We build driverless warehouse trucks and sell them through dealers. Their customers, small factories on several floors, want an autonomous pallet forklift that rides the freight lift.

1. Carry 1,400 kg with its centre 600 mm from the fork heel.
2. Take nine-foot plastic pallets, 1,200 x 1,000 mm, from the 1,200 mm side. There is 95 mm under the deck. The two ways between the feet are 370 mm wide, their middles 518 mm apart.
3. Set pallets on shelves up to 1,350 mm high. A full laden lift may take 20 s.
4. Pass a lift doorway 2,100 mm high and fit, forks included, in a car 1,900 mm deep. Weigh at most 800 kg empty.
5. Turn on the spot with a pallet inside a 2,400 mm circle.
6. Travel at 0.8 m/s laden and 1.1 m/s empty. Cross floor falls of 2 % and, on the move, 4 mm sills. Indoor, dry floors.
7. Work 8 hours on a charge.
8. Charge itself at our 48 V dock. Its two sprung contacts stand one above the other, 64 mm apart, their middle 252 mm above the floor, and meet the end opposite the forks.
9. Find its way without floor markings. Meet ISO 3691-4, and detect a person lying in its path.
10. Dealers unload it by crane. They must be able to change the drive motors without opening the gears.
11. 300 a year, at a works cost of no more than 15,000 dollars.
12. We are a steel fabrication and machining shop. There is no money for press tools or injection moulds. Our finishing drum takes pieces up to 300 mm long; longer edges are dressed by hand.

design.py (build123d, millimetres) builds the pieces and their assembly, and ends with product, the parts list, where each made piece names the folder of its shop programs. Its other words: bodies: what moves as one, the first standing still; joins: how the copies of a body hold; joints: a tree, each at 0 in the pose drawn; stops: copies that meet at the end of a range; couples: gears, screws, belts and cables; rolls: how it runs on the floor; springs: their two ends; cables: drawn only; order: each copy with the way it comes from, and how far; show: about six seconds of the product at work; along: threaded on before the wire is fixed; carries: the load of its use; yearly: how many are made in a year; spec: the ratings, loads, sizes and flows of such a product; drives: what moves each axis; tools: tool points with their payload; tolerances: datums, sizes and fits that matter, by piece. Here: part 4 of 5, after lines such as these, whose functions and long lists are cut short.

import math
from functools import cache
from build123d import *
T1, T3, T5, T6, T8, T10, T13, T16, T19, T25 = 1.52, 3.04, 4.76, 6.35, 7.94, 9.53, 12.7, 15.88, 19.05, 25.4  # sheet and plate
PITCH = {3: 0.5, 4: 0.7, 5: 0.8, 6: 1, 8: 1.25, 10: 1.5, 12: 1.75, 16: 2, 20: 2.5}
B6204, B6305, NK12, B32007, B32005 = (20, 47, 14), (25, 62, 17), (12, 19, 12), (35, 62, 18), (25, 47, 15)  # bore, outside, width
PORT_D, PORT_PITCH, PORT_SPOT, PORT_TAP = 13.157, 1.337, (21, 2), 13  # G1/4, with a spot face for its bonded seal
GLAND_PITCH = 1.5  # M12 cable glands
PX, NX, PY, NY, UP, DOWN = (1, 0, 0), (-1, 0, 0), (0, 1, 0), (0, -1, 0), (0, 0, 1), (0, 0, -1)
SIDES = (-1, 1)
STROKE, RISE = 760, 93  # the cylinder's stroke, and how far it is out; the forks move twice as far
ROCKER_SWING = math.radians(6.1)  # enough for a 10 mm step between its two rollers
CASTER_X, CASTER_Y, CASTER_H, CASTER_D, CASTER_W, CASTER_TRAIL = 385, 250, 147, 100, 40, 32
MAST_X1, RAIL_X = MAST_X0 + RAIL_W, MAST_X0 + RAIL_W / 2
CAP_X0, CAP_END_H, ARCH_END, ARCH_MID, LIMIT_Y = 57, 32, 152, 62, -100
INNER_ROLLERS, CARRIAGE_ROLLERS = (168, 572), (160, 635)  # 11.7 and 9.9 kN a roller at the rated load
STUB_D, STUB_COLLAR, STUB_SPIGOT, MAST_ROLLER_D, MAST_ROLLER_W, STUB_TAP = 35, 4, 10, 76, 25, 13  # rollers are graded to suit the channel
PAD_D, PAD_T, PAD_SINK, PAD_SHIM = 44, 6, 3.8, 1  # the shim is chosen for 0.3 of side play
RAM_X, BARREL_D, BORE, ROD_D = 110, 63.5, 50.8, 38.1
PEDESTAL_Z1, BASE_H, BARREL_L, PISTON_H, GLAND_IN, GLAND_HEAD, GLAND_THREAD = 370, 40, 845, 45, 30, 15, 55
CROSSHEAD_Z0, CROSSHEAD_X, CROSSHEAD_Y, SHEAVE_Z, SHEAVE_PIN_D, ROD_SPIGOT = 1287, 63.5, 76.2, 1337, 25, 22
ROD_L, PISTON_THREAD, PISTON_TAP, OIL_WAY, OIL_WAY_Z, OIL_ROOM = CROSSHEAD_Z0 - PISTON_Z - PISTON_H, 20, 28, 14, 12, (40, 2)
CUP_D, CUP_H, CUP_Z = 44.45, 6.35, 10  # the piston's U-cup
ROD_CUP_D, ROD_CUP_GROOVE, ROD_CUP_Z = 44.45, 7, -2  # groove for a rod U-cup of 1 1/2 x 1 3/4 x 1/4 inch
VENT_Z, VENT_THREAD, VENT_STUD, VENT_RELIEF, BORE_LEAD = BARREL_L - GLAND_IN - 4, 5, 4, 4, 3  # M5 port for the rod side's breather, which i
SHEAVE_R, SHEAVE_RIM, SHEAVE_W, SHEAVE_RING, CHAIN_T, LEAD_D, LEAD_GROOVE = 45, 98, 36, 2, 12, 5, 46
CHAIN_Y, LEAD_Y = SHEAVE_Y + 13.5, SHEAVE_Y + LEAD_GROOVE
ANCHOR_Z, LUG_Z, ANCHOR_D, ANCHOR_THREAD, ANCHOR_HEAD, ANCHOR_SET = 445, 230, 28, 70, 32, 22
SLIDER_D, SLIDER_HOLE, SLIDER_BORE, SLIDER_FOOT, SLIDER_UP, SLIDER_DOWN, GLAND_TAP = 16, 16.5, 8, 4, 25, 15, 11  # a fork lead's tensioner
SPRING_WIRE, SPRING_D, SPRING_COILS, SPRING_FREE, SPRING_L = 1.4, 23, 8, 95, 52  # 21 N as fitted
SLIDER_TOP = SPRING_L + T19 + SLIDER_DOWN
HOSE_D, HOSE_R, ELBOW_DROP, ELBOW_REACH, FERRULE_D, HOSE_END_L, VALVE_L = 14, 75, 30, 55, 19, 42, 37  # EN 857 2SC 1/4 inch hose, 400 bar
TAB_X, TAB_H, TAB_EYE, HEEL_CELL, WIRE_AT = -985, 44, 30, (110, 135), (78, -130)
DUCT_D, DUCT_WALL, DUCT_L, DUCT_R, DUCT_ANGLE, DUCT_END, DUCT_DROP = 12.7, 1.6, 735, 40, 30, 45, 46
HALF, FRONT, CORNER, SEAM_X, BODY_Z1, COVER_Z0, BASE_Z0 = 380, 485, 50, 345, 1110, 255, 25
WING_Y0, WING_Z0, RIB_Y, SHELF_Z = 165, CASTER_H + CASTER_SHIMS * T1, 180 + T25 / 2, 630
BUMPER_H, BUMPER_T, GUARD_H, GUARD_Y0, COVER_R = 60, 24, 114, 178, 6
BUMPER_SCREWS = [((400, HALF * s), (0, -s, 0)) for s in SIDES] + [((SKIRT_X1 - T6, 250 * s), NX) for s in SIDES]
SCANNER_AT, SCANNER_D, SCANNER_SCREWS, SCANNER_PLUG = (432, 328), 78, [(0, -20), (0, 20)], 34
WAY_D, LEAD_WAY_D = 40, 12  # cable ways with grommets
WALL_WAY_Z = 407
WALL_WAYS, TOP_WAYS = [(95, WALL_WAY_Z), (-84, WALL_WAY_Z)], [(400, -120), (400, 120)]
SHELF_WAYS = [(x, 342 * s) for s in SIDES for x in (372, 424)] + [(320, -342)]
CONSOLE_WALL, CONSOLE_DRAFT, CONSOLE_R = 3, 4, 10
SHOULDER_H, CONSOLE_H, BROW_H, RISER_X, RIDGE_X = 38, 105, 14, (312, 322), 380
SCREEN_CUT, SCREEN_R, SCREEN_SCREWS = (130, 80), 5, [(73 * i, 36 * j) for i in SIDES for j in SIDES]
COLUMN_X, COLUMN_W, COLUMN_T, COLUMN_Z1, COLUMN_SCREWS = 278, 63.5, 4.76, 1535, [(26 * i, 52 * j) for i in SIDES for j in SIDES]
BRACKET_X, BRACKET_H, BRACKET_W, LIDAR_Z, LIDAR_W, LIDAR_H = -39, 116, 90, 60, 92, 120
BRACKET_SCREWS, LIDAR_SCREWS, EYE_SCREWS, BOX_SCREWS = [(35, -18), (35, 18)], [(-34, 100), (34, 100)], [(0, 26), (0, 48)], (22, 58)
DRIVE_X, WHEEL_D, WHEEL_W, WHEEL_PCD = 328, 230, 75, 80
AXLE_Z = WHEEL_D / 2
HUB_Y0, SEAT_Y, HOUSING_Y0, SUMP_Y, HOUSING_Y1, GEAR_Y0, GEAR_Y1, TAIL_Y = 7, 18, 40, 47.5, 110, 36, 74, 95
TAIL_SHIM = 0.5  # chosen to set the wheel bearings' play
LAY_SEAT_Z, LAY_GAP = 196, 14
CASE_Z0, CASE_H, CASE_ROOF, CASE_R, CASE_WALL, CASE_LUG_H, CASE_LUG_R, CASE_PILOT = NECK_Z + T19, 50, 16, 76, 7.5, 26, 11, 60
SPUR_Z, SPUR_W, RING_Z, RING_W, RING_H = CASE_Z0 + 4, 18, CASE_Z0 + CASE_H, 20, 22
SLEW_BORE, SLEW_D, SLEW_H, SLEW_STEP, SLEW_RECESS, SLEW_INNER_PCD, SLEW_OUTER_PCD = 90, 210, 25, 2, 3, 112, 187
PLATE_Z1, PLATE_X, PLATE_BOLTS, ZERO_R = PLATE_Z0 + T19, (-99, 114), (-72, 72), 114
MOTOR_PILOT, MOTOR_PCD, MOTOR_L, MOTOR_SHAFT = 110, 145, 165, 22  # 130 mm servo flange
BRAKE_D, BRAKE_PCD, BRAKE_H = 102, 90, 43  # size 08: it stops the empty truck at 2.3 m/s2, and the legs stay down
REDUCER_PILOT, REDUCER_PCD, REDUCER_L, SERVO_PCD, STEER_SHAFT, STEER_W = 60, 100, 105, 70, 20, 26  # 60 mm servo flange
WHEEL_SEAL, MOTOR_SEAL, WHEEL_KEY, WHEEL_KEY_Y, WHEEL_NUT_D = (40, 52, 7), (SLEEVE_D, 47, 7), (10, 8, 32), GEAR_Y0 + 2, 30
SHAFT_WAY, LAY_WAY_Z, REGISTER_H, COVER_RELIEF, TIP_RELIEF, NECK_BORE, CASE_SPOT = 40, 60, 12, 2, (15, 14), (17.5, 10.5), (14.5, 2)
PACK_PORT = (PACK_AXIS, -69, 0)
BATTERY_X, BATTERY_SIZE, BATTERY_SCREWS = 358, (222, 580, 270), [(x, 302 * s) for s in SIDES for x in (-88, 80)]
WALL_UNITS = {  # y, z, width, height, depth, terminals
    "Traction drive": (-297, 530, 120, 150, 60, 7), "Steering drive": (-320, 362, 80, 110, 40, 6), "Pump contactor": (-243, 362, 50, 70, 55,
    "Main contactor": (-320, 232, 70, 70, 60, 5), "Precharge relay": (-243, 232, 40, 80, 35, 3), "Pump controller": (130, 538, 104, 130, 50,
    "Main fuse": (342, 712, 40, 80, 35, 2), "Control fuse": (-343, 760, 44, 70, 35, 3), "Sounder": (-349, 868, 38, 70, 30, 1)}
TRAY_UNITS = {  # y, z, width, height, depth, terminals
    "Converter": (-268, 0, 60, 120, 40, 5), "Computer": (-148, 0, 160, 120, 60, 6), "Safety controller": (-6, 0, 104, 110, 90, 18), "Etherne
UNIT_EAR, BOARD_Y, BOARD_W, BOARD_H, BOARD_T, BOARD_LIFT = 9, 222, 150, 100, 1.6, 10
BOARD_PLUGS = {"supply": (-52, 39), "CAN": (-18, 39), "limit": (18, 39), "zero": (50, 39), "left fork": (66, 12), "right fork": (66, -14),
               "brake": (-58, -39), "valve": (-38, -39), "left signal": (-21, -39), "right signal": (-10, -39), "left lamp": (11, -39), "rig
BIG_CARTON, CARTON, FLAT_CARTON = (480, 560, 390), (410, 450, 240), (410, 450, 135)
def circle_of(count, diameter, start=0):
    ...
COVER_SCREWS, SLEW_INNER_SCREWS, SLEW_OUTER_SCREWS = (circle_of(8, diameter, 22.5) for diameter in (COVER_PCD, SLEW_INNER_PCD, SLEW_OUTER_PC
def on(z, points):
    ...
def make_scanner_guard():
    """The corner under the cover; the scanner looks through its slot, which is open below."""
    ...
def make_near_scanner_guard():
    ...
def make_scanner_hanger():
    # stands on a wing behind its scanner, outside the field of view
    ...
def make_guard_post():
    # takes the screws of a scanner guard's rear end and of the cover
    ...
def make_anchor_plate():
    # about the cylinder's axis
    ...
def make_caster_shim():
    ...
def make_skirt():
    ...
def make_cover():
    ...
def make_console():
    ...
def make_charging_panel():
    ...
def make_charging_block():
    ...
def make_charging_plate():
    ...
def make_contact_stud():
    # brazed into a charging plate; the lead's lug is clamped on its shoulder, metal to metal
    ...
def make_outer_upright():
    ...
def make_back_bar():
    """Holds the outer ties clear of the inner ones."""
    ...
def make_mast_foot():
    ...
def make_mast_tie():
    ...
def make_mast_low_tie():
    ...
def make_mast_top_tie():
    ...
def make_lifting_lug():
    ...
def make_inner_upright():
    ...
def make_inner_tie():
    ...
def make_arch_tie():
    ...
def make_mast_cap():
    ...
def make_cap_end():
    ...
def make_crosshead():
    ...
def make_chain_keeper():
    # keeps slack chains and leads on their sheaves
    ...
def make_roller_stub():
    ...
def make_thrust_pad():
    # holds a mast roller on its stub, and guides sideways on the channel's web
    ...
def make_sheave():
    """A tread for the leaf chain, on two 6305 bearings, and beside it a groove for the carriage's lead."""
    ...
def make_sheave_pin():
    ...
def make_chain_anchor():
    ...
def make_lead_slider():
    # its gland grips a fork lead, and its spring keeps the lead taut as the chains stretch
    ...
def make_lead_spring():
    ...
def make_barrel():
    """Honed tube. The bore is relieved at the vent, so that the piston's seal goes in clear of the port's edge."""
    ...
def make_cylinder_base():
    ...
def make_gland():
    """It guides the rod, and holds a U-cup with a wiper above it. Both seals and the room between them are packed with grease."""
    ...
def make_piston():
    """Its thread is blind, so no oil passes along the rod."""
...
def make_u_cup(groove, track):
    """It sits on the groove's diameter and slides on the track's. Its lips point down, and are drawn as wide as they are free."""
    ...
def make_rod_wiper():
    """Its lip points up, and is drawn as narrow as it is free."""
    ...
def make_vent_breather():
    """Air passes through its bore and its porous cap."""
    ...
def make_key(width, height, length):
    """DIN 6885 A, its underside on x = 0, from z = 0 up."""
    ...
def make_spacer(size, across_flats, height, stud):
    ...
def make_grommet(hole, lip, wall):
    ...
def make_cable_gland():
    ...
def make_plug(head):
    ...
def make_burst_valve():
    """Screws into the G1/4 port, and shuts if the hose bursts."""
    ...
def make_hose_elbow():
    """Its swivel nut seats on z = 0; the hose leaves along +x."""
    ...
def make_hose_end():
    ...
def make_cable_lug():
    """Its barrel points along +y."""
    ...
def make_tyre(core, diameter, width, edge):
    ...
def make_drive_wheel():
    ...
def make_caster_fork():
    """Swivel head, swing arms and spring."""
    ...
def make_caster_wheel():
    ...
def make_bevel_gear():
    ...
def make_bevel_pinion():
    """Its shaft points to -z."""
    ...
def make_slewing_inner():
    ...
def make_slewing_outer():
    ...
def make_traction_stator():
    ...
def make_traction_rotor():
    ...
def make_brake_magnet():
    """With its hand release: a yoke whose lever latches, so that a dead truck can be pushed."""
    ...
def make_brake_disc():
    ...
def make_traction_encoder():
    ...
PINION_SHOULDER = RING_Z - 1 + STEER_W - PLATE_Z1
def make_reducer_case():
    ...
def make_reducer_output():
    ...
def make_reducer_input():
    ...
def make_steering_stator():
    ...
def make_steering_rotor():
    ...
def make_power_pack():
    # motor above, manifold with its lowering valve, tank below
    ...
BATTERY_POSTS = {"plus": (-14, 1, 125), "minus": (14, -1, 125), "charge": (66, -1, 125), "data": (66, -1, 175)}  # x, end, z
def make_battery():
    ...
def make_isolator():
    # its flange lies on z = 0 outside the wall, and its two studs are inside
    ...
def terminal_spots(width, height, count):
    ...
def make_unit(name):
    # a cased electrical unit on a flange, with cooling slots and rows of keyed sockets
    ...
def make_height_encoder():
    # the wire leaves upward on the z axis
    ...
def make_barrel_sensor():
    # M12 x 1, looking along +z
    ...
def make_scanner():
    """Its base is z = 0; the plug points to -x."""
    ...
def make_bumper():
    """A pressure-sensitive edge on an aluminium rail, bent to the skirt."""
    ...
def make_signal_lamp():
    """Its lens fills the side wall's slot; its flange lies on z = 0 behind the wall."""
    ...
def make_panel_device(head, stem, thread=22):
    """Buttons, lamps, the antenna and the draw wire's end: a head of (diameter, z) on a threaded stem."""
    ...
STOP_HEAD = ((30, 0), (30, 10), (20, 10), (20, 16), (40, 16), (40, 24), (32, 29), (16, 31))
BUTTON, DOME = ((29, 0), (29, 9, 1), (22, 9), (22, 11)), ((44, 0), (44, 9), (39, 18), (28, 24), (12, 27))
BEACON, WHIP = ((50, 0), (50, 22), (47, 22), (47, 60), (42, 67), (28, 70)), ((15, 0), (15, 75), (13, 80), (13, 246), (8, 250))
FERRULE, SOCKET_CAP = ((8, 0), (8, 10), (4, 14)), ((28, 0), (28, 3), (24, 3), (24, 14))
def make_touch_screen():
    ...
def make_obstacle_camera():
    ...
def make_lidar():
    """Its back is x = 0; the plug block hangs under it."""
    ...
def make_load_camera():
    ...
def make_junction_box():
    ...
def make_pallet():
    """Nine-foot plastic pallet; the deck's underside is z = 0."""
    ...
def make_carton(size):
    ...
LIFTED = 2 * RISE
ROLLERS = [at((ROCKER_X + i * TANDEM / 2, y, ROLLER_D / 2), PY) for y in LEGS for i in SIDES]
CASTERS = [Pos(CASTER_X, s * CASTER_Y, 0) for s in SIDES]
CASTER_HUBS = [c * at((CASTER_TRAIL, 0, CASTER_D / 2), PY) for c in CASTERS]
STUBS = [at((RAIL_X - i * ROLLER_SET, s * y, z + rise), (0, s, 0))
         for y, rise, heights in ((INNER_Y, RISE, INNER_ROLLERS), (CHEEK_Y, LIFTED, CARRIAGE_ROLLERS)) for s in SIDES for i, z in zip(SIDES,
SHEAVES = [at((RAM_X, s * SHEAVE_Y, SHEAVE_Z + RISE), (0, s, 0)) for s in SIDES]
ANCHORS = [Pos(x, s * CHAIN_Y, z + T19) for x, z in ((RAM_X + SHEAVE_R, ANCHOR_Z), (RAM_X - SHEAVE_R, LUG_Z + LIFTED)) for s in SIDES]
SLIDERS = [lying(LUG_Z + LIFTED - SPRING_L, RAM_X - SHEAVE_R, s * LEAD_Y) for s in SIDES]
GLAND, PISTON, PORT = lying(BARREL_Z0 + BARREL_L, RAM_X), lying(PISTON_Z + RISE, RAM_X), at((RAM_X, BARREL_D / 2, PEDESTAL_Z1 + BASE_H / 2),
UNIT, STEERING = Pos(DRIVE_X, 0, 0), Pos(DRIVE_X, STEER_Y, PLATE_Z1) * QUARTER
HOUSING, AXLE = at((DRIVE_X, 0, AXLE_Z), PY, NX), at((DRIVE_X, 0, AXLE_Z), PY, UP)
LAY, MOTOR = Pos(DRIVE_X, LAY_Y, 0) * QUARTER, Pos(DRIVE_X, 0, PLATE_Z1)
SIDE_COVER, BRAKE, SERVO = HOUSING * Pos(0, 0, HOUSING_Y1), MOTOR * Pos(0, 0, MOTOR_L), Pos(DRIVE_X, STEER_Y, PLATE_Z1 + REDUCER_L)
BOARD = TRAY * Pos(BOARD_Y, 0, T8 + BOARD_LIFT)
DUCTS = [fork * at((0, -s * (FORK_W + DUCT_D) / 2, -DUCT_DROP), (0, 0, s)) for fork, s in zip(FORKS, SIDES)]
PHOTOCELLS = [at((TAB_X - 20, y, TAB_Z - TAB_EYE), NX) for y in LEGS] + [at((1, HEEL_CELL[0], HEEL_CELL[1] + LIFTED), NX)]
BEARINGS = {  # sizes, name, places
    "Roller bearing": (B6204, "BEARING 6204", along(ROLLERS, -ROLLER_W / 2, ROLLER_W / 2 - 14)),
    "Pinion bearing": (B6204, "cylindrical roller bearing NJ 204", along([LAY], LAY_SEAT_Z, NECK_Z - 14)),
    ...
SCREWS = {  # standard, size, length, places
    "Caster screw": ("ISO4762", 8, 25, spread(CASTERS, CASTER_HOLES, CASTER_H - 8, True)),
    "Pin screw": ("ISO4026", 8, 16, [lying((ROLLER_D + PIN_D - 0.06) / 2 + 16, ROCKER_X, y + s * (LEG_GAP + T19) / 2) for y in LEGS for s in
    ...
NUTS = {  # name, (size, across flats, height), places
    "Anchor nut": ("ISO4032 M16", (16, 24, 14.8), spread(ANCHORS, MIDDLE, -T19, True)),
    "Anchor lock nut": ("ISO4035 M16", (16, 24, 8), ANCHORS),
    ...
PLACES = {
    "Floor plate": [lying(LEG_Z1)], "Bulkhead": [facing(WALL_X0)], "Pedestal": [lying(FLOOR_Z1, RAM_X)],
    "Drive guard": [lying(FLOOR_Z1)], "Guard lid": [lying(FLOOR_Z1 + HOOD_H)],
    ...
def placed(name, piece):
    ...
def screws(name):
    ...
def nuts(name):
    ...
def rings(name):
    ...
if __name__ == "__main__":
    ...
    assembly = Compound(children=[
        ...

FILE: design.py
        *placed("Caster fork", make_caster_fork()),  # Caster fork
        *placed("Caster wheel", make_caster_wheel()),  # Caster wheel
        *placed("Caster tyre", make_tyre(78, CASTER_D, CASTER_W, 5)),  # Caster tyre
        *placed("Caster shim", make_caster_shim()),  # Caster shim
        *placed("Skirt", make_skirt()),  # Skirt
        *placed("Bumper", make_bumper()),  # Bumper
        *placed("Cover", make_cover()),  # Cover
        *placed("Console", make_console()),  # Console
        *placed("Scanner guard", make_scanner_guard()),  # Scanner guard
        *placed("Near scanner guard", make_near_scanner_guard()),  # Near scanner guard
        *placed("Scanner hanger", make_scanner_hanger()),  # Scanner hanger
        *placed("Guard post", make_guard_post()),  # Guard post
        *placed("Safety scanner", make_scanner()),  # Safety scanner
        *placed("Signal lamp", make_signal_lamp()),  # Signal lamp
        *placed("Charging panel", make_charging_panel()),  # Charging panel
        *placed("Charging block", make_charging_block()),  # Charging block
        *placed("Block washer", make_ring(6.4, 12, 1.6)),  # Block washer
        *placed("Charging plate", make_charging_plate()),  # Charging plate
        *placed("Contact washer", make_ring(5.3, 10, 1)),  # Contact washer
        *placed("Contact stud", make_contact_stud()),  # Contact stud
        *placed("Cable lug", make_cable_lug()),  # Cable lug
        *placed("Stud washer", make_ring(8.4, 18, 2)),  # Stud washer
        *placed("Outer upright", make_outer_upright()),  # Outer upright
        *placed("Back bar", make_back_bar()),  # Back bar
        *placed("Mast foot", make_mast_foot()),  # Mast foot
        *placed("Mast tie", make_mast_tie()),  # Mast tie
        *placed("Mast low tie", make_mast_low_tie()),  # Mast low tie
        *placed("Mast top tie", make_mast_top_tie()),  # Mast top tie
        *placed("Lifting lug", make_lifting_lug()),  # Lifting lug
        *placed("Inner upright", make_inner_upright()),  # Inner upright
        *placed("Inner tie", make_inner_tie()),  # Inner tie
        *placed("Arch tie", make_arch_tie()),  # Arch tie
        *placed("Mast cap", make_mast_cap()),  # Mast cap
        *placed("Cap end", make_cap_end()),  # Cap end
        *placed("Crosshead", make_crosshead()),  # Crosshead
        *placed("Chain keeper", make_chain_keeper()),  # Chain keeper
        *placed("Roller stub", make_roller_stub()),  # Roller stub
        *placed("Thrust pad", make_thrust_pad()),  # Thrust pad
        *placed("Pad shim", make_ring(6.4, PAD_D, PAD_SHIM)),  # Pad shim
        *placed("Sheave", make_sheave()),  # Sheave
        *placed("Sheave pin", make_sheave_pin()),  # Sheave pin
        *placed("Sheave ring", make_ring(25.1, 35, SHEAVE_RING)),  # Sheave ring
        *placed("Circlip", make_circlip(23.9, 31, 1.2, 3)),  # Circlip
        *placed("Chain anchor", make_chain_anchor()),  # Chain anchor
        *placed("Anchor pin", make_anchor_pin()),  # Anchor pin
        *placed("Anchor clip", make_circlip(4, 9, 0.7, 3.3)),  # Anchor clip
        *placed("Barrel", make_barrel()),  # Barrel
        *placed("Cylinder base", make_cylinder_base()),  # Cylinder base
        *placed("Anchor plate", make_anchor_plate()),  # Anchor plate
        *placed("Gland", make_gland()),  # Gland
        *placed("Rod seal", make_u_cup(ROD_CUP_D, ROD_D)),  # Rod seal
        *placed("Rod wiper", make_rod_wiper()),  # Rod wiper
        *placed("Vent breather", make_vent_breather()),  # Vent breather
        *placed("Piston", make_piston()),  # Piston
        *placed("Piston seal", make_u_cup(CUP_D, BORE)),  # Piston seal
        *placed("Piston rod", make_piston_rod()),  # Piston rod
        *placed("Burst valve", make_burst_valve()),  # Burst valve
        *placed("Port seal", make_ring(13.7, 20.6, PORT_SPOT[1])),  # Port seal
        *placed("Hose elbow", make_hose_elbow()),  # Hose elbow
        *placed("Hose end", make_hose_end()),  # Hose end
        *placed("Cable gland", make_cable_gland()),  # Cable gland
        *placed("Lead slider", make_lead_slider()),  # Lead slider
        *placed("Lead spring", make_lead_spring()),  # Lead spring
        *placed("Slider washer", make_ring(13, 24, 2.5)),  # Slider washer
        *placed("Carriage plate", make_carriage_plate()),  # Carriage plate
        *placed("Cheek", make_cheek()),  # Cheek
        *placed("Chain lug", make_chain_lug()),  # Chain lug
        *placed("Fork", make_fork()),  # Fork
        *placed("Tip tab", make_tip_tab()),  # Tip tab
        *placed("Fork spine", make_fork_spine()),  # Fork spine
        *placed("Heel plate", make_heel_plate()),  # Heel plate
        *placed("Lead duct", make_lead_duct()),  # Lead duct
        *placed("Photocell", make_barrel_sensor()),  # Photocell
        *placed("Proximity switch", make_barrel_sensor()),  # Proximity switch
        *placed("Height encoder", make_height_encoder()),  # Height encoder
        *placed("Wire end", make_panel_device(FERRULE, 8, 4)),  # Wire end
        *placed("Gear housing", make_gear_housing()),  # Gear housing
        *placed("Side cover", make_side_cover()),  # Side cover
        *placed("Cover seal", make_o_ring(145, 3)),  # Cover seal
        *placed("Oil plug", make_plug(3)),  # Oil plug
        *placed("Breather", make_plug(14)),  # Breather
        *placed("Tail shim", make_ring(SHAFT_WAY, 46.8, TAIL_SHIM)),  # Tail shim
        *placed("Wheel shaft", make_wheel_shaft()),  # Wheel shaft
        *placed("Wheel seal", make_ring(*WHEEL_SEAL)),  # Wheel seal
        *placed("Wheel key", make_key(*WHEEL_KEY)),  # Wheel key
        *placed("Bevel gear", make_bevel_gear()),  # Bevel gear
        *placed("Lock nut", make_lock_nut()),  # Lock nut
        *placed("Drive wheel", make_drive_wheel()),  # Drive wheel
        *placed("Drive tyre", make_tyre(190, WHEEL_D, WHEEL_W, 8)),  # Drive tyre
        *placed("Bevel pinion", make_bevel_pinion()),  # Bevel pinion
        *placed("Pinion spacer", make_pinion_spacer()),  # Pinion spacer
        *placed("Spur gear", make_spur_gear()),  # Spur gear
        *placed("Spur key", make_key(6, 6, 28)),  # Spur key
        *placed("Case floor", make_case_floor()),  # Case floor
        *placed("Spur case", make_spur_case()),  # Spur case
        *placed("Motor seal", make_ring(*MOTOR_SEAL)),  # Motor seal
        *placed("Neck dowel", make_ring(0, 6, 24)),  # Neck dowel
        *placed("Case dowel", make_ring(0, 6, 24)),  # Case dowel
        *placed("Motor pinion", make_motor_pinion()),  # Motor pinion
        *placed("Motor key", make_key(6, 6, 22)),  # Motor key
        *placed("Ring gear", make_ring_gear()),  # Ring gear
        *placed("Slewing inner ring", make_slewing_inner()),  # Slewing inner ring
        *placed("Slewing outer ring", make_slewing_outer()),  # Slewing outer ring
        *placed("Drive plate", make_drive_plate()),  # Drive plate
        *placed("Traction stator", make_traction_stator()),  # Traction stator
        *placed("Traction rotor", make_traction_rotor()),  # Traction rotor
        *placed("Brake magnet", make_brake_magnet()),  # Brake magnet
        *placed("Brake disc", make_brake_disc()),  # Brake disc
        *placed("Traction encoder", make_traction_encoder()),  # Traction encoder
        *placed("Reducer case", make_reducer_case()),  # Reducer case
        *placed("Reducer output", make_reducer_output()),  # Reducer output
        *placed("Reducer input", make_reducer_input()),  # Reducer input
        *placed("Steering stator", make_steering_stator()),  # Steering stator
        *placed("Steering rotor", make_steering_rotor()),  # Steering rotor
        *placed("Steering pinion", make_steering_pinion()),  # Steering pinion
        *placed("Steering key", make_key(6, 6, 22)),  # Steering key
        *placed("Pinion washer", make_ring(6.6, 28, 2)),  # Pinion washer
        *placed("Power pack", make_power_pack()),  # Power pack
        *placed("Battery", make_battery()),  # Battery
        *placed("Electronics plate", make_electronics_plate()),  # Electronics plate
        *placed("IO board", make_io_board()),  # IO board
        *placed("Board spacer", make_spacer(3, 5.5, BOARD_LIFT, 6)),  # Board spacer
        *placed("Traction drive", make_unit("Traction drive")),  # Traction drive
        *placed("Steering drive", make_unit("Steering drive")),  # Steering drive
        *placed("Isolator", make_isolator()),  # Isolator
        *placed("Main contactor", make_unit("Main contactor")),  # Main contactor
        *placed("Pump contactor", make_unit("Pump contactor")),  # Pump contactor
        *placed("Precharge relay", make_unit("Precharge relay")),  # Precharge relay
        *placed("Main fuse", make_unit("Main fuse")),  # Main fuse
        *placed("Control fuse", make_unit("Control fuse")),  # Control fuse
        *placed("Pump controller", make_unit("Pump controller")),  # Pump controller
        *placed("Sounder", make_unit("Sounder")),  # Sounder
        *placed("Converter", make_unit("Converter")),  # Converter
        *placed("Computer", make_unit("Computer")),  # Computer
        *placed("Safety controller", make_unit("Safety controller")),  # Safety controller
        *placed("Ethernet switch", make_unit("Ethernet switch")),  # Ethernet switch
        *placed("Grommet", make_grommet(WAY_D, WAY_D + 8, T10)),  # Grommet
        *placed("Column grommet", make_grommet(LEAD_WAY_D, LEAD_WAY_D + 2, COLUMN_T)),  # Column grommet
        *placed("Console spacer", make_spacer(5, 8, SHOULDER_H - CONSOLE_WALL, 8)),  # Console spacer
        *placed("Touch screen", make_touch_screen()),  # Touch screen
        *placed("Stop button", make_panel_device(STOP_HEAD, 40)),  # Stop button
        *placed("Key switch", make_panel_device(BUTTON, 40)),  # Key switch
        *placed("Reset button", make_panel_device(BUTTON, 40)),  # Reset button
        *placed("Pendant socket", make_panel_device(SOCKET_CAP, 30)),  # Pendant socket
        *placed("Shoulder lamp", make_panel_device(DOME, 18)),  # Shoulder lamp
        *placed("Ring nut", make_nut(22, 27, 5)),  # Ring nut
        *placed("Column foot", make_column_foot()),  # Column foot
        *placed("Column", make_column()),  # Column
        *placed("Column head", make_column_head()),  # Column head
        *placed("Column gusset", make_column_gusset()),  # Column gusset
        *placed("Sensor arm", make_sensor_arm()),  # Sensor arm
        *placed("Arm end", make_arm_end()),  # Arm end
        *placed("Obstacle camera", make_obstacle_camera()),  # Obstacle camera
        *placed("Beacon", make_panel_device(BEACON, 10, 16)),  # Beacon
        *placed("Antenna", make_panel_device(WHIP, 10, 10)),  # Antenna
        *placed("Post foot", make_post_foot()),  # Post foot
        *placed("Post", make_post()),  # Post
        *placed("Post top", make_post_top()),  # Post top
        *placed("Lidar bracket", make_lidar_bracket()),  # Lidar bracket
        *placed("Junction box", make_junction_box()),  # Junction box
        *placed("Lidar", make_lidar()),  # Lidar
        *placed("Load camera", make_load_camera()),  # Load camera
        *placed("Pallet", make_pallet()),  # Pallet
        *placed("Big carton", make_carton(BIG_CARTON)),  # Big carton
        *placed("Carton", make_carton(CARTON)),  # Carton
        *placed("Flat carton", make_carton(FLAT_CARTON)),  # Flat carton
        *screws("Caster screw"),  # Caster screw
        *screws("Pin screw"),  # Pin screw
        *screws("Mast bolt"),  # Mast bolt
        *screws("Foot bolt"),  # Foot bolt
        *screws("Pad screw"),  # Pad screw
        *screws("Pedestal screw"),  # Pedestal screw
        *screws("Rod screw"),  # Rod screw
        *screws("Drive bolt"),  # Drive bolt
        *screws("Outer ring screw"),  # Outer ring screw
        *screws("Inner ring screw"),  # Inner ring screw
        *screws("Motor screw"),  # Motor screw
        *screws("Brake screw"),  # Brake screw
        *screws("Encoder screw"),  # Encoder screw
        *screws("Reducer screw"),  # Reducer screw
        *screws("Servo screw"),  # Servo screw
        *screws("Sleeve screw"),  # Sleeve screw
        *screws("Pinion screw"),  # Pinion screw
        *screws("Zero flag"),  # Zero flag
        *screws("Neck screw"),  # Neck screw
        *screws("Case screw"),  # Case screw
        *screws("Side cover screw"),  # Side cover screw
        *screws("Wheel stud"),  # Wheel stud
        *screws("Skirt screw"),  # Skirt screw
        *screws("Bumper screw"),  # Bumper screw
        *screws("Cover screw"),  # Cover screw
        *screws("Guard screw"),  # Guard screw
        *screws("Console screw"),  # Console screw
        *screws("Screen screw"),  # Screen screw
        *screws("Column screw"),  # Column screw
        *screws("Levelling rod"),  # Levelling rod
        *screws("Camera screw"),  # Camera screw
        *screws("Bracket screw"),  # Bracket screw
        *screws("Lidar screw"),  # Lidar screw
        *screws("Load camera screw"),  # Load camera screw
        *screws("Junction screw"),  # Junction screw
        *screws("Wall unit screw"),  # Wall unit screw
        *screws("Tray unit screw"),  # Tray unit screw
        *screws("Tray screw"),  # Tray screw
        *screws("Board screw"),  # Board screw
        *screws("Pack screw"),  # Pack screw
        *screws("Battery screw"),  # Battery screw
        *screws("Scanner screw"),  # Scanner screw
        *screws("Hanger screw"),  # Hanger screw
        *screws("Isolator screw"),  # Isolator screw
        *screws("Kick plate screw"),  # Kick plate screw
        *screws("Height encoder screw"),  # Height encoder screw
        *screws("Lamp screw"),  # Lamp screw
        *screws("Panel screw"),  # Panel screw
        *screws("Block screw"),  # Block screw
        *screws("Contact screw"),  # Contact screw
        *nuts("Anchor nut"),  # Anchor nut
        *nuts("Anchor lock nut"),  # Anchor lock nut
        *nuts("Wheel nut"),  # Wheel nut
        *nuts("Pinion nut"),  # Pinion nut
        *nuts("Lower levelling nut"),  # Lower levelling nut
        *nuts("Upper levelling nut"),  # Upper levelling nut
        *nuts("Contact nut"),  # Contact nut
        *nuts("Stud nut"),  # Stud nut
        *nuts("Sensor nut"),  # Sensor nut
        *rings("Roller bearing inner"),  # Roller bearing inner
        *rings("Roller bearing outer"),  # Roller bearing outer
        *rings("Pinion bearing inner"),  # Pinion bearing inner
        *rings("Pinion bearing outer"),  # Pinion bearing outer
        *placed("Tip bearing outer", make_ring(NK12[0] + 0.02, *NK12[1:])),  # Tip bearing outer
        *rings("Hub bearing inner"),  # Hub bearing inner
        *rings("Hub bearing outer"),  # Hub bearing outer
        *rings("Tail bearing inner"),  # Tail bearing inner
        *rings("Tail bearing outer"),  # Tail bearing outer
        *rings("Sheave bearing inner"),  # Sheave bearing inner
        *rings("Sheave bearing outer"),  # Sheave bearing outer
        *rings("Mast roller inner"),  # Mast roller inner
        *rings("Mast roller outer"),  # Mast roller outer
    ])


# ================================================================ the product
def every(*names):
    return [f"{name}-{k + 1}" for name in names for k in range(len(PLACES[name]))]


def some(name, *numbers):
    return [f"{name}-{k}" for k in numbers]


def joined(how, names, others):
    """Joins the copies of one list to those of another, in order, the shorter list shared evenly."""
    count = max(len(names), len(others))
    return [[names[k * len(names) // count], others[k * len(others) // count], how] for k in range(count)]


def put(copies, way=UP, travel=150, **more):
    return {"put": [copies] if isinstance(copies, str) else copies, "from": list(way), "travel": travel, **more}


def slid(copies, *path):
    return {"put": [copies] if isinstance(copies, str) else copies, "path": [list(move) for move in path]}


def group(name, *steps):
    return {"group": name, "steps": [s for step in steps for s in (step if isinstance(step, list) else [step])]}


def axis_of(name, k=1, sign=1):
    return [round(sign * v, 4) + 0.0 for v in Plane(PLACES[name][k - 1]).z_dir]


def driven(name, numbers=None, travel=None, sign=1):
    """Puts copies in along their own axes, one step for each direction."""
    ways = {}
    for k in numbers or range(1, len(PLACES[name]) + 1):
        ways.setdefault(tuple(axis_of(name, k, sign)), []).append(f"{name}-{k}")
    return [put(copies, way, travel or (SCREWS[name][2] + 2 if name in SCREWS else 30)) for way, copies in ways.items()]


def bearing(name, k, way, travel=120):
    return put([f"{name} inner-{k}", f"{name} outer-{k}"], way, travel)


def thread(d, pitch, start, end, male=False):
    return {"male": male, "d": d, "pitch": pitch, "from": list(start), "to": list(end)}


def tapped(points, d, depth, way=UP):
    return [thread(d, PITCH[d], p, Vector(p) - Vector(way) * depth) for p in points]


def made(material, finish, *names):
    return {name: {"folder": name.lower().replace(" ", "_"), "material": material, "finish": finish} for name in names}


def bought(what, finish, grams=None, **more):
    return {"bought": what, "finish": finish, **({"grams": grams} if grams else {}), **more}


def hinge(name, parent, body, place, way=None, **more):
    return {"name": name, "type": "hinge", "on": parent, "moves": body, "at": list(place.position), "axis": list(way or Plane(place).z_dir), **more}


def lead(d, points, finish="black rubber", body="frame", radius=0):
    """A cable along straight runs, its corners rounded."""
    spots = [Vector(p) for k, p in enumerate(points) if k == 0 or (Vector(p) - Vector(points[k - 1])).length > 0.5]
    runs = [b - a for a, b in zip(spots, spots[1:])]
    through = [[body, list(spots[0]), list(runs[0].normalized())]]
    for k, (corner, before, after) in enumerate(zip(spots[1:], runs, runs[1:])):
        back = min(radius or 3.5 * d + 6, before.length * (0.95 if k == 0 else 0.48), after.length * (0.95 if k == len(runs) - 2 else 0.48))
        through += [[body, list(corner - before.normalized() * back), list(before.normalized())], [body, list(corner + after.normalized() * back), list(after.normalized())]]
    return {"d": d, "finish": finish, "through": [*through, [body, list(spots[-1]), list(runs[-1].normalized())]]}


def socket(name, k, x):
    """The first two points of a lead that leaves a unit's socket k and runs out to the plane x."""
    _, _, width, height, depth, count = {**WALL_UNITS, **TRAY_UNITS}[name]
    mouth = (PLACES[name][0] * Pos(*terminal_spots(width, height, count)[k], depth + 8)).position
    return [tuple(mouth), (x, mouth.Y, mouth.Z)]


def board_plug(name, x, height=BOARD_T):
    mouth = (BOARD * Pos(*BOARD_PLUGS[name], height)).position
    return [tuple(mouth), (x, mouth.Y, mouth.Z)]


def battery_post(name, out):
    x, s, z = BATTERY_POSTS[name]
    return [(BATTERY_X + x, y, SHELF_Z + T10 + z) for y in (s * (BATTERY_SIZE[1] / 2 + 16), out)]


def tail(place, point, way, reach):
    """The first two points of a lead that leaves a piece at one of its own points."""
    return [tuple((place * Pos(Vector(point) + Vector(way).normalized() * r)).position) for r in (0, reach)]


def link(d, first, second, *between, finish="black rubber"):
    return lead(d, [*first, *between, *reversed(second)], finish)


def lane(top, way, dx, dy, z):
    """From a lead's start above the battery shelf, down through one of its ways to the height z."""
    x, y = SHELF_WAYS[way][0] + dx, SHELF_WAYS[way][1] + dy
    return [*top, (x, y, top[-1][2]), (x, y, z)]


def riser(d, top, way, dx, dy, bottom, finish="black rubber"):
    x, y, z = bottom[-1]
    return link(d, lane(top, way, dx, dy, min(z + 130, SHELF_Z - 14)), bottom, (x, y, z + 7 * d + 12), finish=finish)


def from_safety(k, way, dx, dy, z):
    """From a socket of the safety controller, over the battery and down through a way of its shelf."""
    return lane(socket("Safety controller", k, 364 + 6 * k), way, dx, dy, z)


def to_column(start, dx, dy, z):
    """From the electronics plate up inside the sensor column."""
    x, y, _ = start[-1]
    return [*start, (x, y, BODY_Z1 - 29), (COLUMN_X + dx, dy, BODY_Z1 - 29), (COLUMN_X + dx, dy, z)]


def to_console(start, way, dx, z):
    x, y = TOP_WAYS[way]
    return [*start, (x + dx, y, BODY_Z1 - 50), (x + dx, y, BODY_Z1 + z)]


def over_sheave(y):
    z = SHEAVE_Z + RISE
    return [["mast", [RAM_X + SHEAVE_R * math.cos(a), y, z + SHEAVE_R * math.sin(a)], [-math.sin(a), 0, math.cos(a)]] for a in (k * math.pi / 4 for k in range(5))]


def chain(s):
    # BL444 leaf chain, 44.5 kN, drawn round and without its end links
    ends = [list((ANCHORS[k + (s > 0)] * Pos(0, 0, ANCHOR_SET + ANCHOR_HEAD)).position) for k in (0, 2)]
    return {"d": CHAIN_T, "finish": "blackened steel", "through": [["frame", ends[0], UP], *over_sheave(s * CHAIN_Y), ["carriage", ends[1], DOWN]]}

def fork_lead(s):
    """From the I/O board, through a gland, over a sheave, through its tensioner and along a fork's duct."""
    z, rear, front, y = WALL_WAY_Z + 3, RAM_X + SHEAVE_R, RAM_X - SHEAVE_R, s * LEAD_Y
    start = [*lane(board_plug("right fork" if s > 0 else "left fork", 424 + 5 * s), 3, 5 * s, -8, 608 + 4 * s), (452 + 4 * s, y, 608 + 4 * s), (452 + 4 * s, y, z), (rear, y, z), (rear, y, 1220)]
    slider = [[f"tensioner {1 + (s > 0)}", list((SLIDERS[s > 0] * Pos(0, 0, height)).position), DOWN] for height in (SLIDER_TOP + 24, -SLIDER_FOOT)]
    mouth, bend = (DUCTS[s > 0] * Pos(x, 0, 0) for x in (0, -DUCT_L - DUCT_R * math.tan(math.radians(DUCT_ANGLE / 2))))
    outlet = (bend * Rot(0, 0, -DUCT_ANGLE) * Pos(-DUCT_END - 40, 0, 0)).position
    end = [(front, y, LIFTED + 140), (front, y, LIFTED + 114), (45, mouth.position.Y, LIFTED + 114), (45, mouth.position.Y, mouth.position.Z), bend.position, outlet,
           *reversed(tail(PHOTOCELLS[s > 0], (0, 0, -64), DOWN, 50))]
    return {"d": LEAD_D, "finish": "black rubber", "through": [*lead(LEAD_D, start)["through"], *over_sheave(y), *slider, *lead(LEAD_D, end, body="carriage", radius=16)["through"]]}


STEEL, SHEET, BLACK, GREY, RED = "structural steel S355", "steel DC01", "#101012 paint", "#1f2025 paint", "#9e1b2c paint"
PLASTIC, POWER = "black plastic", "orange rubber"
MOTOR_NAME = "traction servo motor 48 V 1570 W 5 Nm 3000 rpm, 130 mm frame"
SERVO_NAME = "steering servo motor 48 V 400 W 1.27 Nm 3000 rpm with two-channel absolute encoder, 60 mm frame"
REDUCER_NAME, BRAKE_NAME = "planetary reducer 80, 35:1", "spring-applied brake 24 V 25 W 8 Nm with latching hand release"
CASTER_NAME, SLEW_NAME, BEVEL_NAME = "sprung swivel castor 100 x 40, 300 kg, preload 200 N and 30 N/mm", "four-point slewing bearing 90 x 210 x 27, sealed", "bevel gear set m2.5 10:56, case-hardened"
WHEEL_NAME, ROLLER_NAME = "drive wheel 230 x 75, polyurethane on iron, 1120 kg", "load roller 80 x 70, polyurethane on steel"
M12_BARREL, M22_STEM = [thread(12, 1, (0, 0, 0), (0, 0, -58), True)], [thread(22, 1.5, (0, 0, 0), (0, 0, -18), True)]

PIECES = {
    **made(STEEL, BLACK, "Floor plate", "Leg bar", "Leg top", "Leg sole", "Rocker stop", "Anchor post", "Wing", "Drive rib", "Pedestal", "Outer upright", "Back bar", "Mast foot", "Mast tie", "Mast top tie",
           "Inner upright", "Inner tie", "Arch tie", "Mast cap", "Cap end", "Crosshead", "Roller stub", "Barrel", "Cylinder base", "Anchor plate",
           "Carriage plate", "Cheek", "Chain lug", "Fork", "Fork spine", "Tip tab", "Mast low tie", "Guard post", "Heel plate", "Lifting lug", "Chain keeper"),
    **made(STEEL, GREY, "Bulkhead", "Side wall", "Far side wall", "Battery shelf", "Top shelf"),
    **made(STEEL, "zinc steel", "Rocker plate", "Case floor", "Drive plate", "Pinion spacer"),
    **made("mild steel S235", BLACK, "Skirt", "Scanner guard", "Near scanner guard", "Scanner hanger", "Kick plate", "Lead duct", "Drive guard", "Guard lid", "Charging panel", "Lidar bracket", "Post", "Post foot", "Post top"),
    **made("mild steel S235", GREY, "Column", "Column foot", "Column head", "Column gusset", "Sensor arm", "Arm end"),
    **made(SHEET, RED, "Cover"), **made("ABS", "#9e1b2c plastic", "Console"), **made("acetal (POM)", "#4c6450 plastic", "Charging block"), **made("copper", "tin", "Charging plate"),
    **made("brass C360", "tin", "Contact stud"), **made("brass C360", "brass", "Lead slider"), **made("spring steel", "steel", "Lead spring"), **made(SHEET, "zinc steel", "Caster shim"),
    **made("steel C45", "blackened steel", "Roller axle", "Rocker pin", "Sheave"), **made("hardened shaft steel", "chrome", "Piston rod"),
    **made("alloy steel 42CrMo4", "blackened steel", "Sheave pin", "Ring gear", "Steering pinion", "Chain anchor", "Wheel shaft"),  # quenched and tempered as sold
    **made("case-hardening steel 16MnCr5", "steel", "Spur gear", "Motor pinion"),
    **made("phosphor bronze", "bronze", "Thrust pad", "Gland", "Piston"), **made("ductile iron", GREY, "Gear housing", "Side cover", "Spur case"),
    **made("aluminium 6061-T6", "aluminium", "Electronics plate"), **made("FR4", "green plastic", "IO board"),
    **{name: {"bought": f"{standard} M{size}x{length}"} for name, (standard, size, length, _) in SCREWS.items()},
    **{name: {"bought": row[0]} for name, row in NUTS.items()},
    **{f"{name} {ring}": bought(row[1], "steel") for name, row in BEARINGS.items() for ring in ("inner", "outer")},
    "Tip bearing outer": bought("needle roller bearing NK 12/12, without inner ring", "steel"),
    "Contact washer": {"bought": "ISO7089 M5"}, "Slider washer": {"bought": "ISO7089 M12"}, "Stud washer": bought("conical spring washer DIN 6796 M8", "steel"), "Cable lug": bought("tinned copper cable lug 16 mm2, M8", "tin"),
    "Block washer": {"bought": "ISO7089 M6"}, "Neck dowel": {"bought": "ISO2338 6x24"}, "Case dowel": {"bought": "ISO2338 6x24"},
    "Rod seal": bought("polyurethane U-cup rod seal 38.1 x 44.45 x 6.35", "#1d5fb0 plastic", material="TPU"),
    "Rod wiper": bought("polyurethane snap-in wiper seal, style D, 38.1 x 47.63 x 7.5", "#1c1c1c plastic", material="TPU"),
    "Vent breather": bought("sintered bronze breather M5, 40 um", "bronze", threads=[thread(VENT_THREAD, PITCH[VENT_THREAD], (0, 0, 0), (0, 0, -VENT_STUD), True)]),
    "Cover seal": {"bought": "ORING 145x3", "material": "rubber NBR"},
    "Piston seal": bought("polyurethane U-cup seal 44.45 x 50.8 x 6.35", "#1d5fb0 plastic", material="TPU"), "Port seal": bought("bonded seal washer G1/4", "zinc steel"),
    "Anchor pin": bought("hardened clevis pin 5.08 for BL444 leaf chain", "steel"), "Anchor clip": {"bought": "DIN6799 4"},
    "Pad shim": bought("shim washer 6.4 x 44 x 1", "steel"), "Tail shim": bought("shim washer 40 x 47 x 0.5", "steel"),
    "Cable gland": bought("cable gland M12 x 1.5", PLASTIC, 5, threads=[thread(12, GLAND_PITCH, (0, 0, 0), (0, 0, -8), True)]),
    "Wire end": bought("draw-wire end fitting M4", "brass", threads=[thread(4, 0.7, (0, 0, 0), (0, 0, -8), True)]),
    "Wheel seal": bought("radial shaft seal 40 x 52 x 7", "black rubber", material="rubber NBR"), "Motor seal": bought("radial shaft seal 35 x 47 x 7", "black rubber", material="rubber NBR"),
    "Grommet": bought("cable grommet 40", "black rubber", material="rubber EPDM"), "Column grommet": bought("cable grommet 12", "black rubber", material="rubber EPDM"),
    "Roller shim": bought("shim washer DIN 988 20 x 28 x 1.5", "steel"), "Sheave ring": bought("support washer DIN 988 25 x 35 x 2", "steel"), "Pinion washer": bought("shaft end washer 6.6 x 28 x 2", "steel"),
    "Circlip": bought("circlip DIN 471 25 x 1.2", "blackened steel", material="spring steel", flexible=True),
    "Wheel key": bought("key DIN 6885 A 10 x 8 x 32", "steel"), "Spur key": bought("key DIN 6885 A 6 x 6 x 28", "steel"),
    "Motor key": bought("key DIN 6885 A 6 x 6 x 22", "steel"), "Steering key": bought("key DIN 6885 A 6 x 6 x 22", "steel"),
    "Lock nut": bought("bearing lock nut KM6", "steel", threads=[thread(30, 1.5, (0, 0, 0), (0, 0, 7))]),
    **{name: bought(f"{what} M10 x 1 with sealing ring", "zinc steel", threads=[thread(10, 1, (0, 0, 0), (0, 0, -8), True)]) for name, what in (("Oil plug", "screw plug"), ("Breather", "breather plug"))},
    "Burst valve": bought("hose-burst valve G1/4", "zinc steel", threads=[thread(PORT_D, PORT_PITCH, (0, 0, z0), (0, 0, z1), True) for z0, z1 in ((0, -12), (22, VALVE_L))]),
    "Hose elbow": bought("crimped 90 degree hose fitting, G1/4 swivel nut", "zinc steel", 80, threads=[thread(PORT_D, PORT_PITCH, (0, 0, -12), (0, 0, 0))]),
    "Hose end": bought("crimped straight hose fitting, G1/4 with seal", "zinc steel", 60, threads=[thread(PORT_D, PORT_PITCH, (0, 0, 0), (0, 0, -12), True)]),
    "Board spacer": bought("hexagon spacer M3 x 10", "brass", threads=[thread(3, 0.5, (0, 0, 0), (0, 0, -6), True), *tapped([(0, 0, BOARD_LIFT)], 3, 8)]),
    "Console spacer": bought("hexagon spacer M5 x 35", "zinc steel", threads=[thread(5, 0.8, (0, 0, 0), (0, 0, -8), True), *tapped([(0, 0, SHOULDER_H - CONSOLE_WALL)], 5, 10)]),
    "Ring nut": bought("panel nut M22 x 1.5", PLASTIC, 4, threads=[thread(22, 1.5, (0, 0, 0), (0, 0, 5))]),
    "Load roller": bought(ROLLER_NAME, "steel", 740), "Load tyre": bought(ROLLER_NAME, "#1c1c1c plastic", 180),
    "Drive wheel": bought(WHEEL_NAME, "cast iron", 4800), "Drive tyre": bought(WHEEL_NAME, "#1c1c1c plastic", 1150),
    "Caster plate": bought(CASTER_NAME, "zinc steel", 800), "Caster fork": bought(CASTER_NAME, "zinc steel", 1200),
    "Caster wheel": bought(CASTER_NAME, "aluminium", 450), "Caster tyre": bought(CASTER_NAME, "#1c1c1c plastic", 140),
    "Bevel gear": bought(BEVEL_NAME, "steel", 1600), "Bevel pinion": bought(BEVEL_NAME, "steel", 320, threads=[thread(16, 1.5, (0, 0, AXLE_Z - SPUR_Z - SPUR_W + 2), (0, 0, AXLE_Z - SPUR_Z - SPUR_W - 9), True)]),
    "Slewing inner ring": bought(SLEW_NAME, "steel", 1900), "Slewing outer ring": bought(SLEW_NAME, "steel", 3400, threads=tapped(on(SLEW_H + SLEW_STEP, SLEW_OUTER_SCREWS), 8, SLEW_H)),
    "Traction stator": bought(MOTOR_NAME, "black paint", 6200, threads=tapped(on(MOTOR_L, circle_of(3, BRAKE_PCD)), 5, 14)), "Traction rotor": bought(MOTOR_NAME, "steel", 2800),
    "Brake magnet": bought(BRAKE_NAME, "zinc steel", 1700, threads=tapped(on(BRAKE_H, circle_of(2, 72, 90)), 4, 9)), "Brake disc": bought(BRAKE_NAME, "dark grey plastic", 150),
    "Traction encoder": bought("incremental safety encoder 5 V, two outputs", PLASTIC, 120),
    "Reducer case": bought(REDUCER_NAME, "aluminium", 1900, threads=tapped(on(REDUCER_L, circle_of(4, SERVO_PCD, 45)), 5, 12)),
    "Reducer output": bought(REDUCER_NAME, "steel", 650, threads=tapped([(0, 0, PINION_SHOULDER - STEER_W + 0.5)], 6, 17, DOWN)), "Reducer input": bought(REDUCER_NAME, "steel", 250),
    "Steering stator": bought(SERVO_NAME, "black paint", 1000), "Steering rotor": bought(SERVO_NAME, "steel", 350),
    "Power pack": bought("hydraulic power pack 48 V 2.2 kW, 6 l/min, 180 bar, 2.4 l tank, with check, relief and proportional lowering valves", "dark grey paint", 19000,
                         threads=[thread(PORT_D, PORT_PITCH, PACK_PORT, Vector(PACK_PORT) + Vector(PY) * 15)]),
    "Battery": bought("LiFePO4 battery 48 V 100 Ah with BMS protection, thermistors, charge switch and two handles", "#30343c paint", 58000),
    "Traction drive": bought("servo drive 48 V 100 A peak with safe torque off and 24 V logic input", "aluminium", 1400), "Steering drive": bought("servo drive 48 V 30 A peak with input fuse, safe torque off and 24 V logic input", "aluminium", 500),
    "Pump controller": bought("DC pump motor controller 48 V 120 A", "aluminium", 1100), "Main contactor": bought("DC contactor 48 V 200 A with mirror contact, 24 V coil", PLASTIC, 600),
    "Pump contactor": bought("DC contactor 48 V 100 A with mirror contact, 24 V coil", PLASTIC, 400), "Precharge relay": bought("precharge relay 48 V with 22 ohm resistor, 24 V coil", PLASTIC, 150),
    "Main fuse": bought("fuse 160 A 80 V in its holder", PLASTIC, 180), "Isolator": bought("lockable battery isolator switch 48 V 250 A", "red plastic", 300), "Sounder": bought("warning sounder 24 V 3 W", PLASTIC, 120),
    "Control fuse": bought("fuse 15 A 80 V in its holder, with return terminal", PLASTIC, 90),
    "Converter": bought("isolated DC converter 48 V to 24 V 240 W with remote on/off", "aluminium", 600), "Computer": bought("fanless industrial computer 24 V 35 W with Wi-Fi and CAN", "dark grey paint", 1500),
    "Safety controller": bought("safety controller 24 V 8 W with speed monitor and Ethernet", "yellow plastic", 600), "Ethernet switch": bought("Ethernet switch 24 V 5 W", "dark grey paint", 400),
    "Height encoder": bought("draw-wire encoder 2 m, 24 V, CAN and safety output", "aluminium", 600),
    "Photocell": bought("photoelectric sensor M12, 24 V", "chrome", 30, threads=M12_BARREL), "Proximity switch": bought("inductive proximity sensor M12, 24 V", "chrome", 30, threads=M12_BARREL),
    "Safety scanner": bought("safety laser scanner 24 V 7 W with switched fields", PLASTIC, 800, threads=tapped(on(0, SCANNER_SCREWS), 5, 10, DOWN)),
    "Bumper": bought("pressure-sensitive safety edge 60 x 24 on its rail, 24 V", "black rubber", 2400, threads=[t for p, way in BUMPER_SCREWS for t in tapped([Vector(*p, BUMPER_H / 2) - Vector(way) * T6], 6, 12, way)]),
    "Signal lamp": bought("LED signal lamp 24 V 2 W", "#101018 plastic", 80), "Shoulder lamp": bought("LED dome lamp 24 V 1 W", "white plastic", 40, threads=M22_STEM),
    "Stop button": bought("emergency stop button 22 mm, two channels", "red plastic", 70, threads=M22_STEM), "Key switch": bought("key switch 22 mm, two contacts, 48 V", PLASTIC, 60, threads=M22_STEM),
    "Reset button": bought("push button 22 mm, 24 V", PLASTIC, 40, threads=M22_STEM), "Pendant socket": bought("capped panel socket 22 mm, 8 pins, 24 V", PLASTIC, 40, threads=M22_STEM),
    "Touch screen": bought("touch screen 5 inch, 24 V 5 W", "#55585c plastic", 400, threads=tapped(on(0, SCREEN_SCREWS), 4, 6.5, DOWN)),
    "Obstacle camera": bought("3D obstacle camera 24 V 8 W", "#4a4d4a paint", 550), "Load camera": bought("pallet camera 24 V 5 W", "#3c3d40 plastic", 250, threads=tapped([(0, *p) for p in EYE_SCREWS], 4, 9, PX)),
    "Lidar": bought("navigation lidar 24 V 10 W, 60 m", "#14283a paint", 900, threads=tapped([(0, y, z - LIDAR_Z) for y, z in LIDAR_SCREWS], 5, 9, NX)),
    "Junction box": bought("sensor junction box, M12 sockets", "#3c3d40 plastic", 120),
    "Beacon": bought("LED beacon 24 V 3 W", "#2c2226 plastic", 110, threads=[thread(16, 1.5, (0, 0, 0), (0, 0, -10), True)]),
    "Antenna": bought("dual-band Wi-Fi antenna", "#a8a8a8 plastic", 60, threads=[thread(10, 1, (0, 0, 0), (0, 0, -10), True)]),
    "Pallet": bought("nine-foot plastic pallet", "#0f4f94 plastic", 9000, prop=True),
    **{name: bought("carton", "#8d6a4c paint", grams, prop=True) for name, grams in (("Big carton", 12000), ("Carton", 5000), ("Flat carton", 3000))}}
for name, threads in {"Barrel": [thread(GLAND_THREAD, 1.5, (0, 0, BARREL_L), (0, 0, BARREL_L - 24))], "Gland": [thread(GLAND_THREAD, 1.5, (0, 0, -24), (0, 0, -4), True)],
                      "Piston": tapped([(0, 0, PISTON_H)], PISTON_THREAD, PISTON_TAP), "Piston rod": [thread(PISTON_THREAD, PITCH[PISTON_THREAD], (0, 0, 2 - PISTON_TAP), (0, 0, -5), True)],
                      "Chain anchor": [thread(16, 2, (0, 0, -ANCHOR_THREAD), (0, 0, -5), True)], "Tip tab": [thread(12, 1, (0, -TAB_EYE, 0), (0, -TAB_EYE, T6))],
                      **{name: [thread(12, 1, (*p, 0), (*p, t))] for name, p, t in (("Carriage plate", HEEL_CELL, T13), ("Mast top tie", (LIMIT_Y, 0), T13), ("Drive plate", (0, ZERO_R), T19))}}.items():
    PIECES[name]["threads"] = threads

BODIES = {
    "frame": ["Floor plate-1"],
    "mast": every("Inner upright", "Inner tie", "Arch tie", "Mast cap", "Cap end", "Crosshead", "Chain keeper", "Sheave pin", "Sheave ring", "Circlip", "Sheave bearing inner", "Rod screw", "Piston rod", "Piston", "Piston seal")
    + [c for name in ("Roller stub", "Pad shim", "Thrust pad", "Pad screw", "Mast roller inner") for c in some(name, 1, 2, 3, 4)],
    "carriage": every("Carriage plate", "Cheek", "Chain lug", "Fork", "Fork spine", "Heel plate", "Lead duct", "Lead spring", "Tip tab", "Photocell", "Wire end", "Pallet", "Big carton", "Carton", "Flat carton") + some("Sensor nut", 1, 2, 3)
    + [c for name in ("Roller stub", "Pad shim", "Thrust pad", "Pad screw", "Mast roller inner") for c in some(name, 5, 6, 7, 8)]
    + [c for name in ("Chain anchor", "Anchor pin", "Anchor clip", "Anchor nut", "Anchor lock nut") for c in some(name, 3, 4)],
    **{f"tensioner {k}": [f"Lead slider-{k}", f"Slider washer-{k}", f"Cable gland-{k + 2}"] for k in (1, 2)},
    "gear case": every("Gear housing", "Side cover", "Cover seal", "Oil plug", "Side cover screw", "Wheel seal", "Hub bearing outer", "Tail bearing outer", "Pinion bearing outer", "Tip bearing outer", "Case floor",
                       "Neck dowel", "Neck screw", "Spur case", "Case dowel", "Case screw", "Motor seal", "Ring gear", "Slewing inner ring", "Inner ring screw", "Tail shim", "Breather", "Zero flag"),
    "wheel": every("Wheel shaft", "Wheel key", "Bevel gear", "Lock nut", "Hub bearing inner", "Tail bearing inner", "Drive wheel", "Drive tyre", "Wheel stud", "Wheel nut"),
    "lay shaft": every("Bevel pinion", "Pinion bearing inner", "Pinion spacer", "Spur gear", "Spur key", "Pinion nut"),
    "traction rotor": every("Traction rotor", "Motor key", "Motor pinion", "Sleeve screw", "Brake disc"),
    "steering pinion": every("Reducer output", "Steering pinion", "Steering key", "Pinion washer", "Pinion screw"),
    "steering rotor": every("Steering rotor", "Reducer input"),
    **{f"sheave {k}": [f"Sheave-{k}", *some("Sheave bearing outer", 2 * k - 1, 2 * k)] for k in (1, 2)},
    **{f"mast roller {k}": [f"Mast roller outer-{k}"] for k in range(1, 9)},
    **{f"rocker {k}": some("Rocker plate", 2 * k - 1, 2 * k) + some("Roller axle", 2 * k - 1, 2 * k) + [c for name in ("Roller shim", "Roller bearing inner") for c in some(name, *range(4 * k - 3, 4 * k + 1))] for k in (1, 2)},
    **{f"load roller {k}": [f"Load roller-{k}", f"Load tyre-{k}", *some("Roller bearing outer", 2 * k - 1, 2 * k)] for k in range(1, 5)},
    **{f"caster {k}": [f"Caster fork-{k}"] for k in (1, 2)},
    **{f"caster wheel {k}": [f"Caster wheel-{k}", f"Caster tyre-{k}"] for k in (1, 2)}}

# Welds are MAG: bevelled butt welds at the cylinder's base, the forks' heels and the legs' tops and soles, fillets elsewhere. The contact studs are silver-brazed.
# Threads in the mast, cylinder, legs and drive unit are locked with adhesive, and the gear case's joint faces have flange sealant; neither is listed
JOINS = [
    *[join for first, second in (
        ("Leg top", "Leg bar"), ("Leg sole", "Leg bar"), ("Rocker stop", "Leg bar"), ("Floor plate", "Leg bar"), ("Bulkhead", "Leg bar"), ("Bulkhead", "Floor plate"), ("Pedestal", "Floor plate"),
        ("Wing", "Bulkhead"), ("Drive rib", "Wing"), ("Drive rib", "Bulkhead"),
        ("Battery shelf", "Bulkhead"), ("Top shelf", "Bulkhead"),
        ("Drive guard", "Bulkhead"), ("Drive guard", "Floor plate"), ("Guard lid", "Drive guard"), ("Guard post", "Wing"),
        ("Anchor post", "Floor plate"), ("Anchor plate", "Anchor post"), ("Anchor plate", "Bulkhead"),
        ("Back bar", "Outer upright"), ("Mast foot", "Outer upright"), ("Mast foot", "Back bar"), ("Mast low tie", "Back bar"), ("Mast tie", "Back bar"), ("Mast top tie", "Back bar"), ("Lifting lug", "Mast top tie"),
        ("Inner tie", "Inner upright"), ("Arch tie", "Inner upright"), ("Mast cap", "Inner upright"), ("Mast cap", "Arch tie"), ("Cap end", "Mast cap"), ("Crosshead", "Mast cap"), ("Chain keeper", "Crosshead"),
        ("Cylinder base", "Barrel"), ("Fork spine", "Fork"), ("Tip tab", "Fork"), ("Carriage plate", "Fork"), ("Carriage plate", "Fork spine"),
        ("Heel plate", "Fork spine"), ("Heel plate", "Carriage plate"), ("Lead duct", "Fork"),
        ("Cheek", "Carriage plate"), ("Cheek", "Heel plate"), ("Chain lug", "Carriage plate"), ("Column foot", "Column"), ("Column head", "Column"), ("Sensor arm", "Column"), ("Arm end", "Sensor arm"),
        ("Column gusset", "Column"), ("Column gusset", "Column head"), ("Post foot", "Post"), ("Post top", "Post")) for join in joined("weld", every(first), every(second))],
    *[join for name in ("Bulkhead", "Floor plate", "Wing", "Battery shelf", "Top shelf", "Guard post") for join in joined("weld", every("Side wall", "Far side wall"), every(name))],
    *joined("weld", every("Roller stub"), every("Inner upright", "Cheek")), *joined("solder", every("Contact stud"), every("Charging plate")),
    *[join for first, second in (
        ("Roller bearing outer", "Load roller"), ("Roller bearing inner", "Roller axle"), ("Mast roller inner", "Roller stub"), ("Sheave bearing outer", "Sheave"),
        ("Hub bearing outer", "Gear housing"), ("Hub bearing inner", "Wheel shaft"), ("Tail bearing outer", "Side cover"), ("Tail bearing inner", "Wheel shaft"), ("Wheel seal", "Gear housing"),
        ("Pinion bearing inner", "Bevel pinion"), ("Pinion bearing outer", "Gear housing"),
        ("Tip bearing outer", "Case floor"), ("Motor seal", "Spur case"), ("Neck dowel", "Gear housing"), ("Case dowel", "Case floor"))
      for join in joined("press", every(first), every(second))],
    *[[f"Roller axle-{2 * k - i}", f"Rocker plate-{2 * k - j}", "press"] for k in (1, 2) for i in (0, 1) for j in (0, 1)],
    *joined("rests", every("Pallet"), every("Fork")), *joined("rests", every("Big carton"), every("Pallet")), *[[f"Carton-{k}", f"Big carton-{k + j}", "rests"] for k in (1, 2) for j in (0, 2)], *joined("rests", every("Flat carton"), every("Carton"))]

JOINTS = [
    hinge("steer", "frame", "gear case", UNIT * Pos(0, 0, RING_Z + RING_H + SLEW_H / 2), range=[-90, 90]),
    hinge("drive", "gear case", "wheel", AXLE * Pos(0, 0, SEAT_Y + 9)),
    {"name": "lift", "type": "slide", "on": "frame", "moves": "mast", "at": [RAM_X, 0, GLAND.position.Z], "axis": UP, "range": [-RISE, STROKE - RISE]},
    {"name": "forks", "type": "slide", "on": "mast", "moves": "carriage", "at": [RAIL_X, 0, LIFTED + sum(CARRIAGE_ROLLERS) / 2], "axis": UP, "range": [-RISE, STROKE - RISE]},
    *[{"name": f"tensioner {k}", "type": "slide", "on": "carriage", "moves": f"tensioner {k}", "at": list((SLIDERS[k - 1] * Pos(0, 0, SPRING_L + T19 / 2)).position), "axis": UP,
       "range": [-SLIDER_DOWN, SLIDER_UP], "holds_by": "load"} for k in (1, 2)],  # the lead's pull holds it against its spring
    hinge("lay shaft", "gear case", "lay shaft", LAY * Pos(0, 0, LAY_SEAT_Z + 21)),
    hinge("traction rotor", "gear case", "traction rotor", UNIT * Pos(0, 0, CASE_Z0 - NK12[2] / 2)),  # it also runs in the fixed motor's bearings, on the same axis
    hinge("steering pinion", "frame", "steering pinion", STEERING), hinge("steering rotor", "frame", "steering rotor", SERVO),
    *[hinge(f"sheave {k}", "mast", f"sheave {k}", SHEAVES[k - 1] * Pos(0, 0, SHEAVE_W / 2), PY) for k in (1, 2)],
    *[hinge(f"mast roller {k}", "mast" if k < 5 else "carriage", f"mast roller {k}", STUBS[k - 1] * Pos(0, 0, STUB_COLLAR + MAST_ROLLER_W / 2), PY) for k in range(1, 9)],
    *[hinge(f"rocker {k}", "frame", f"rocker {k}", PLACES["Rocker pin"][k - 1], range=[s * math.degrees(ROCKER_SWING) for s in SIDES], holds_by="load") for k in (1, 2)],
    *[hinge(f"load roller {k}", f"rocker {(k + 1) // 2}", f"load roller {k}", ROLLERS[k - 1]) for k in range(1, 5)],
    *[hinge(f"caster {k}", "frame", f"caster {k}", CASTERS[k - 1] * Pos(0, 0, 126)) for k in (1, 2)],
    *[hinge(f"caster wheel {k}", f"caster {k}", f"caster wheel {k}", CASTER_HUBS[k - 1]) for k in (1, 2)]]
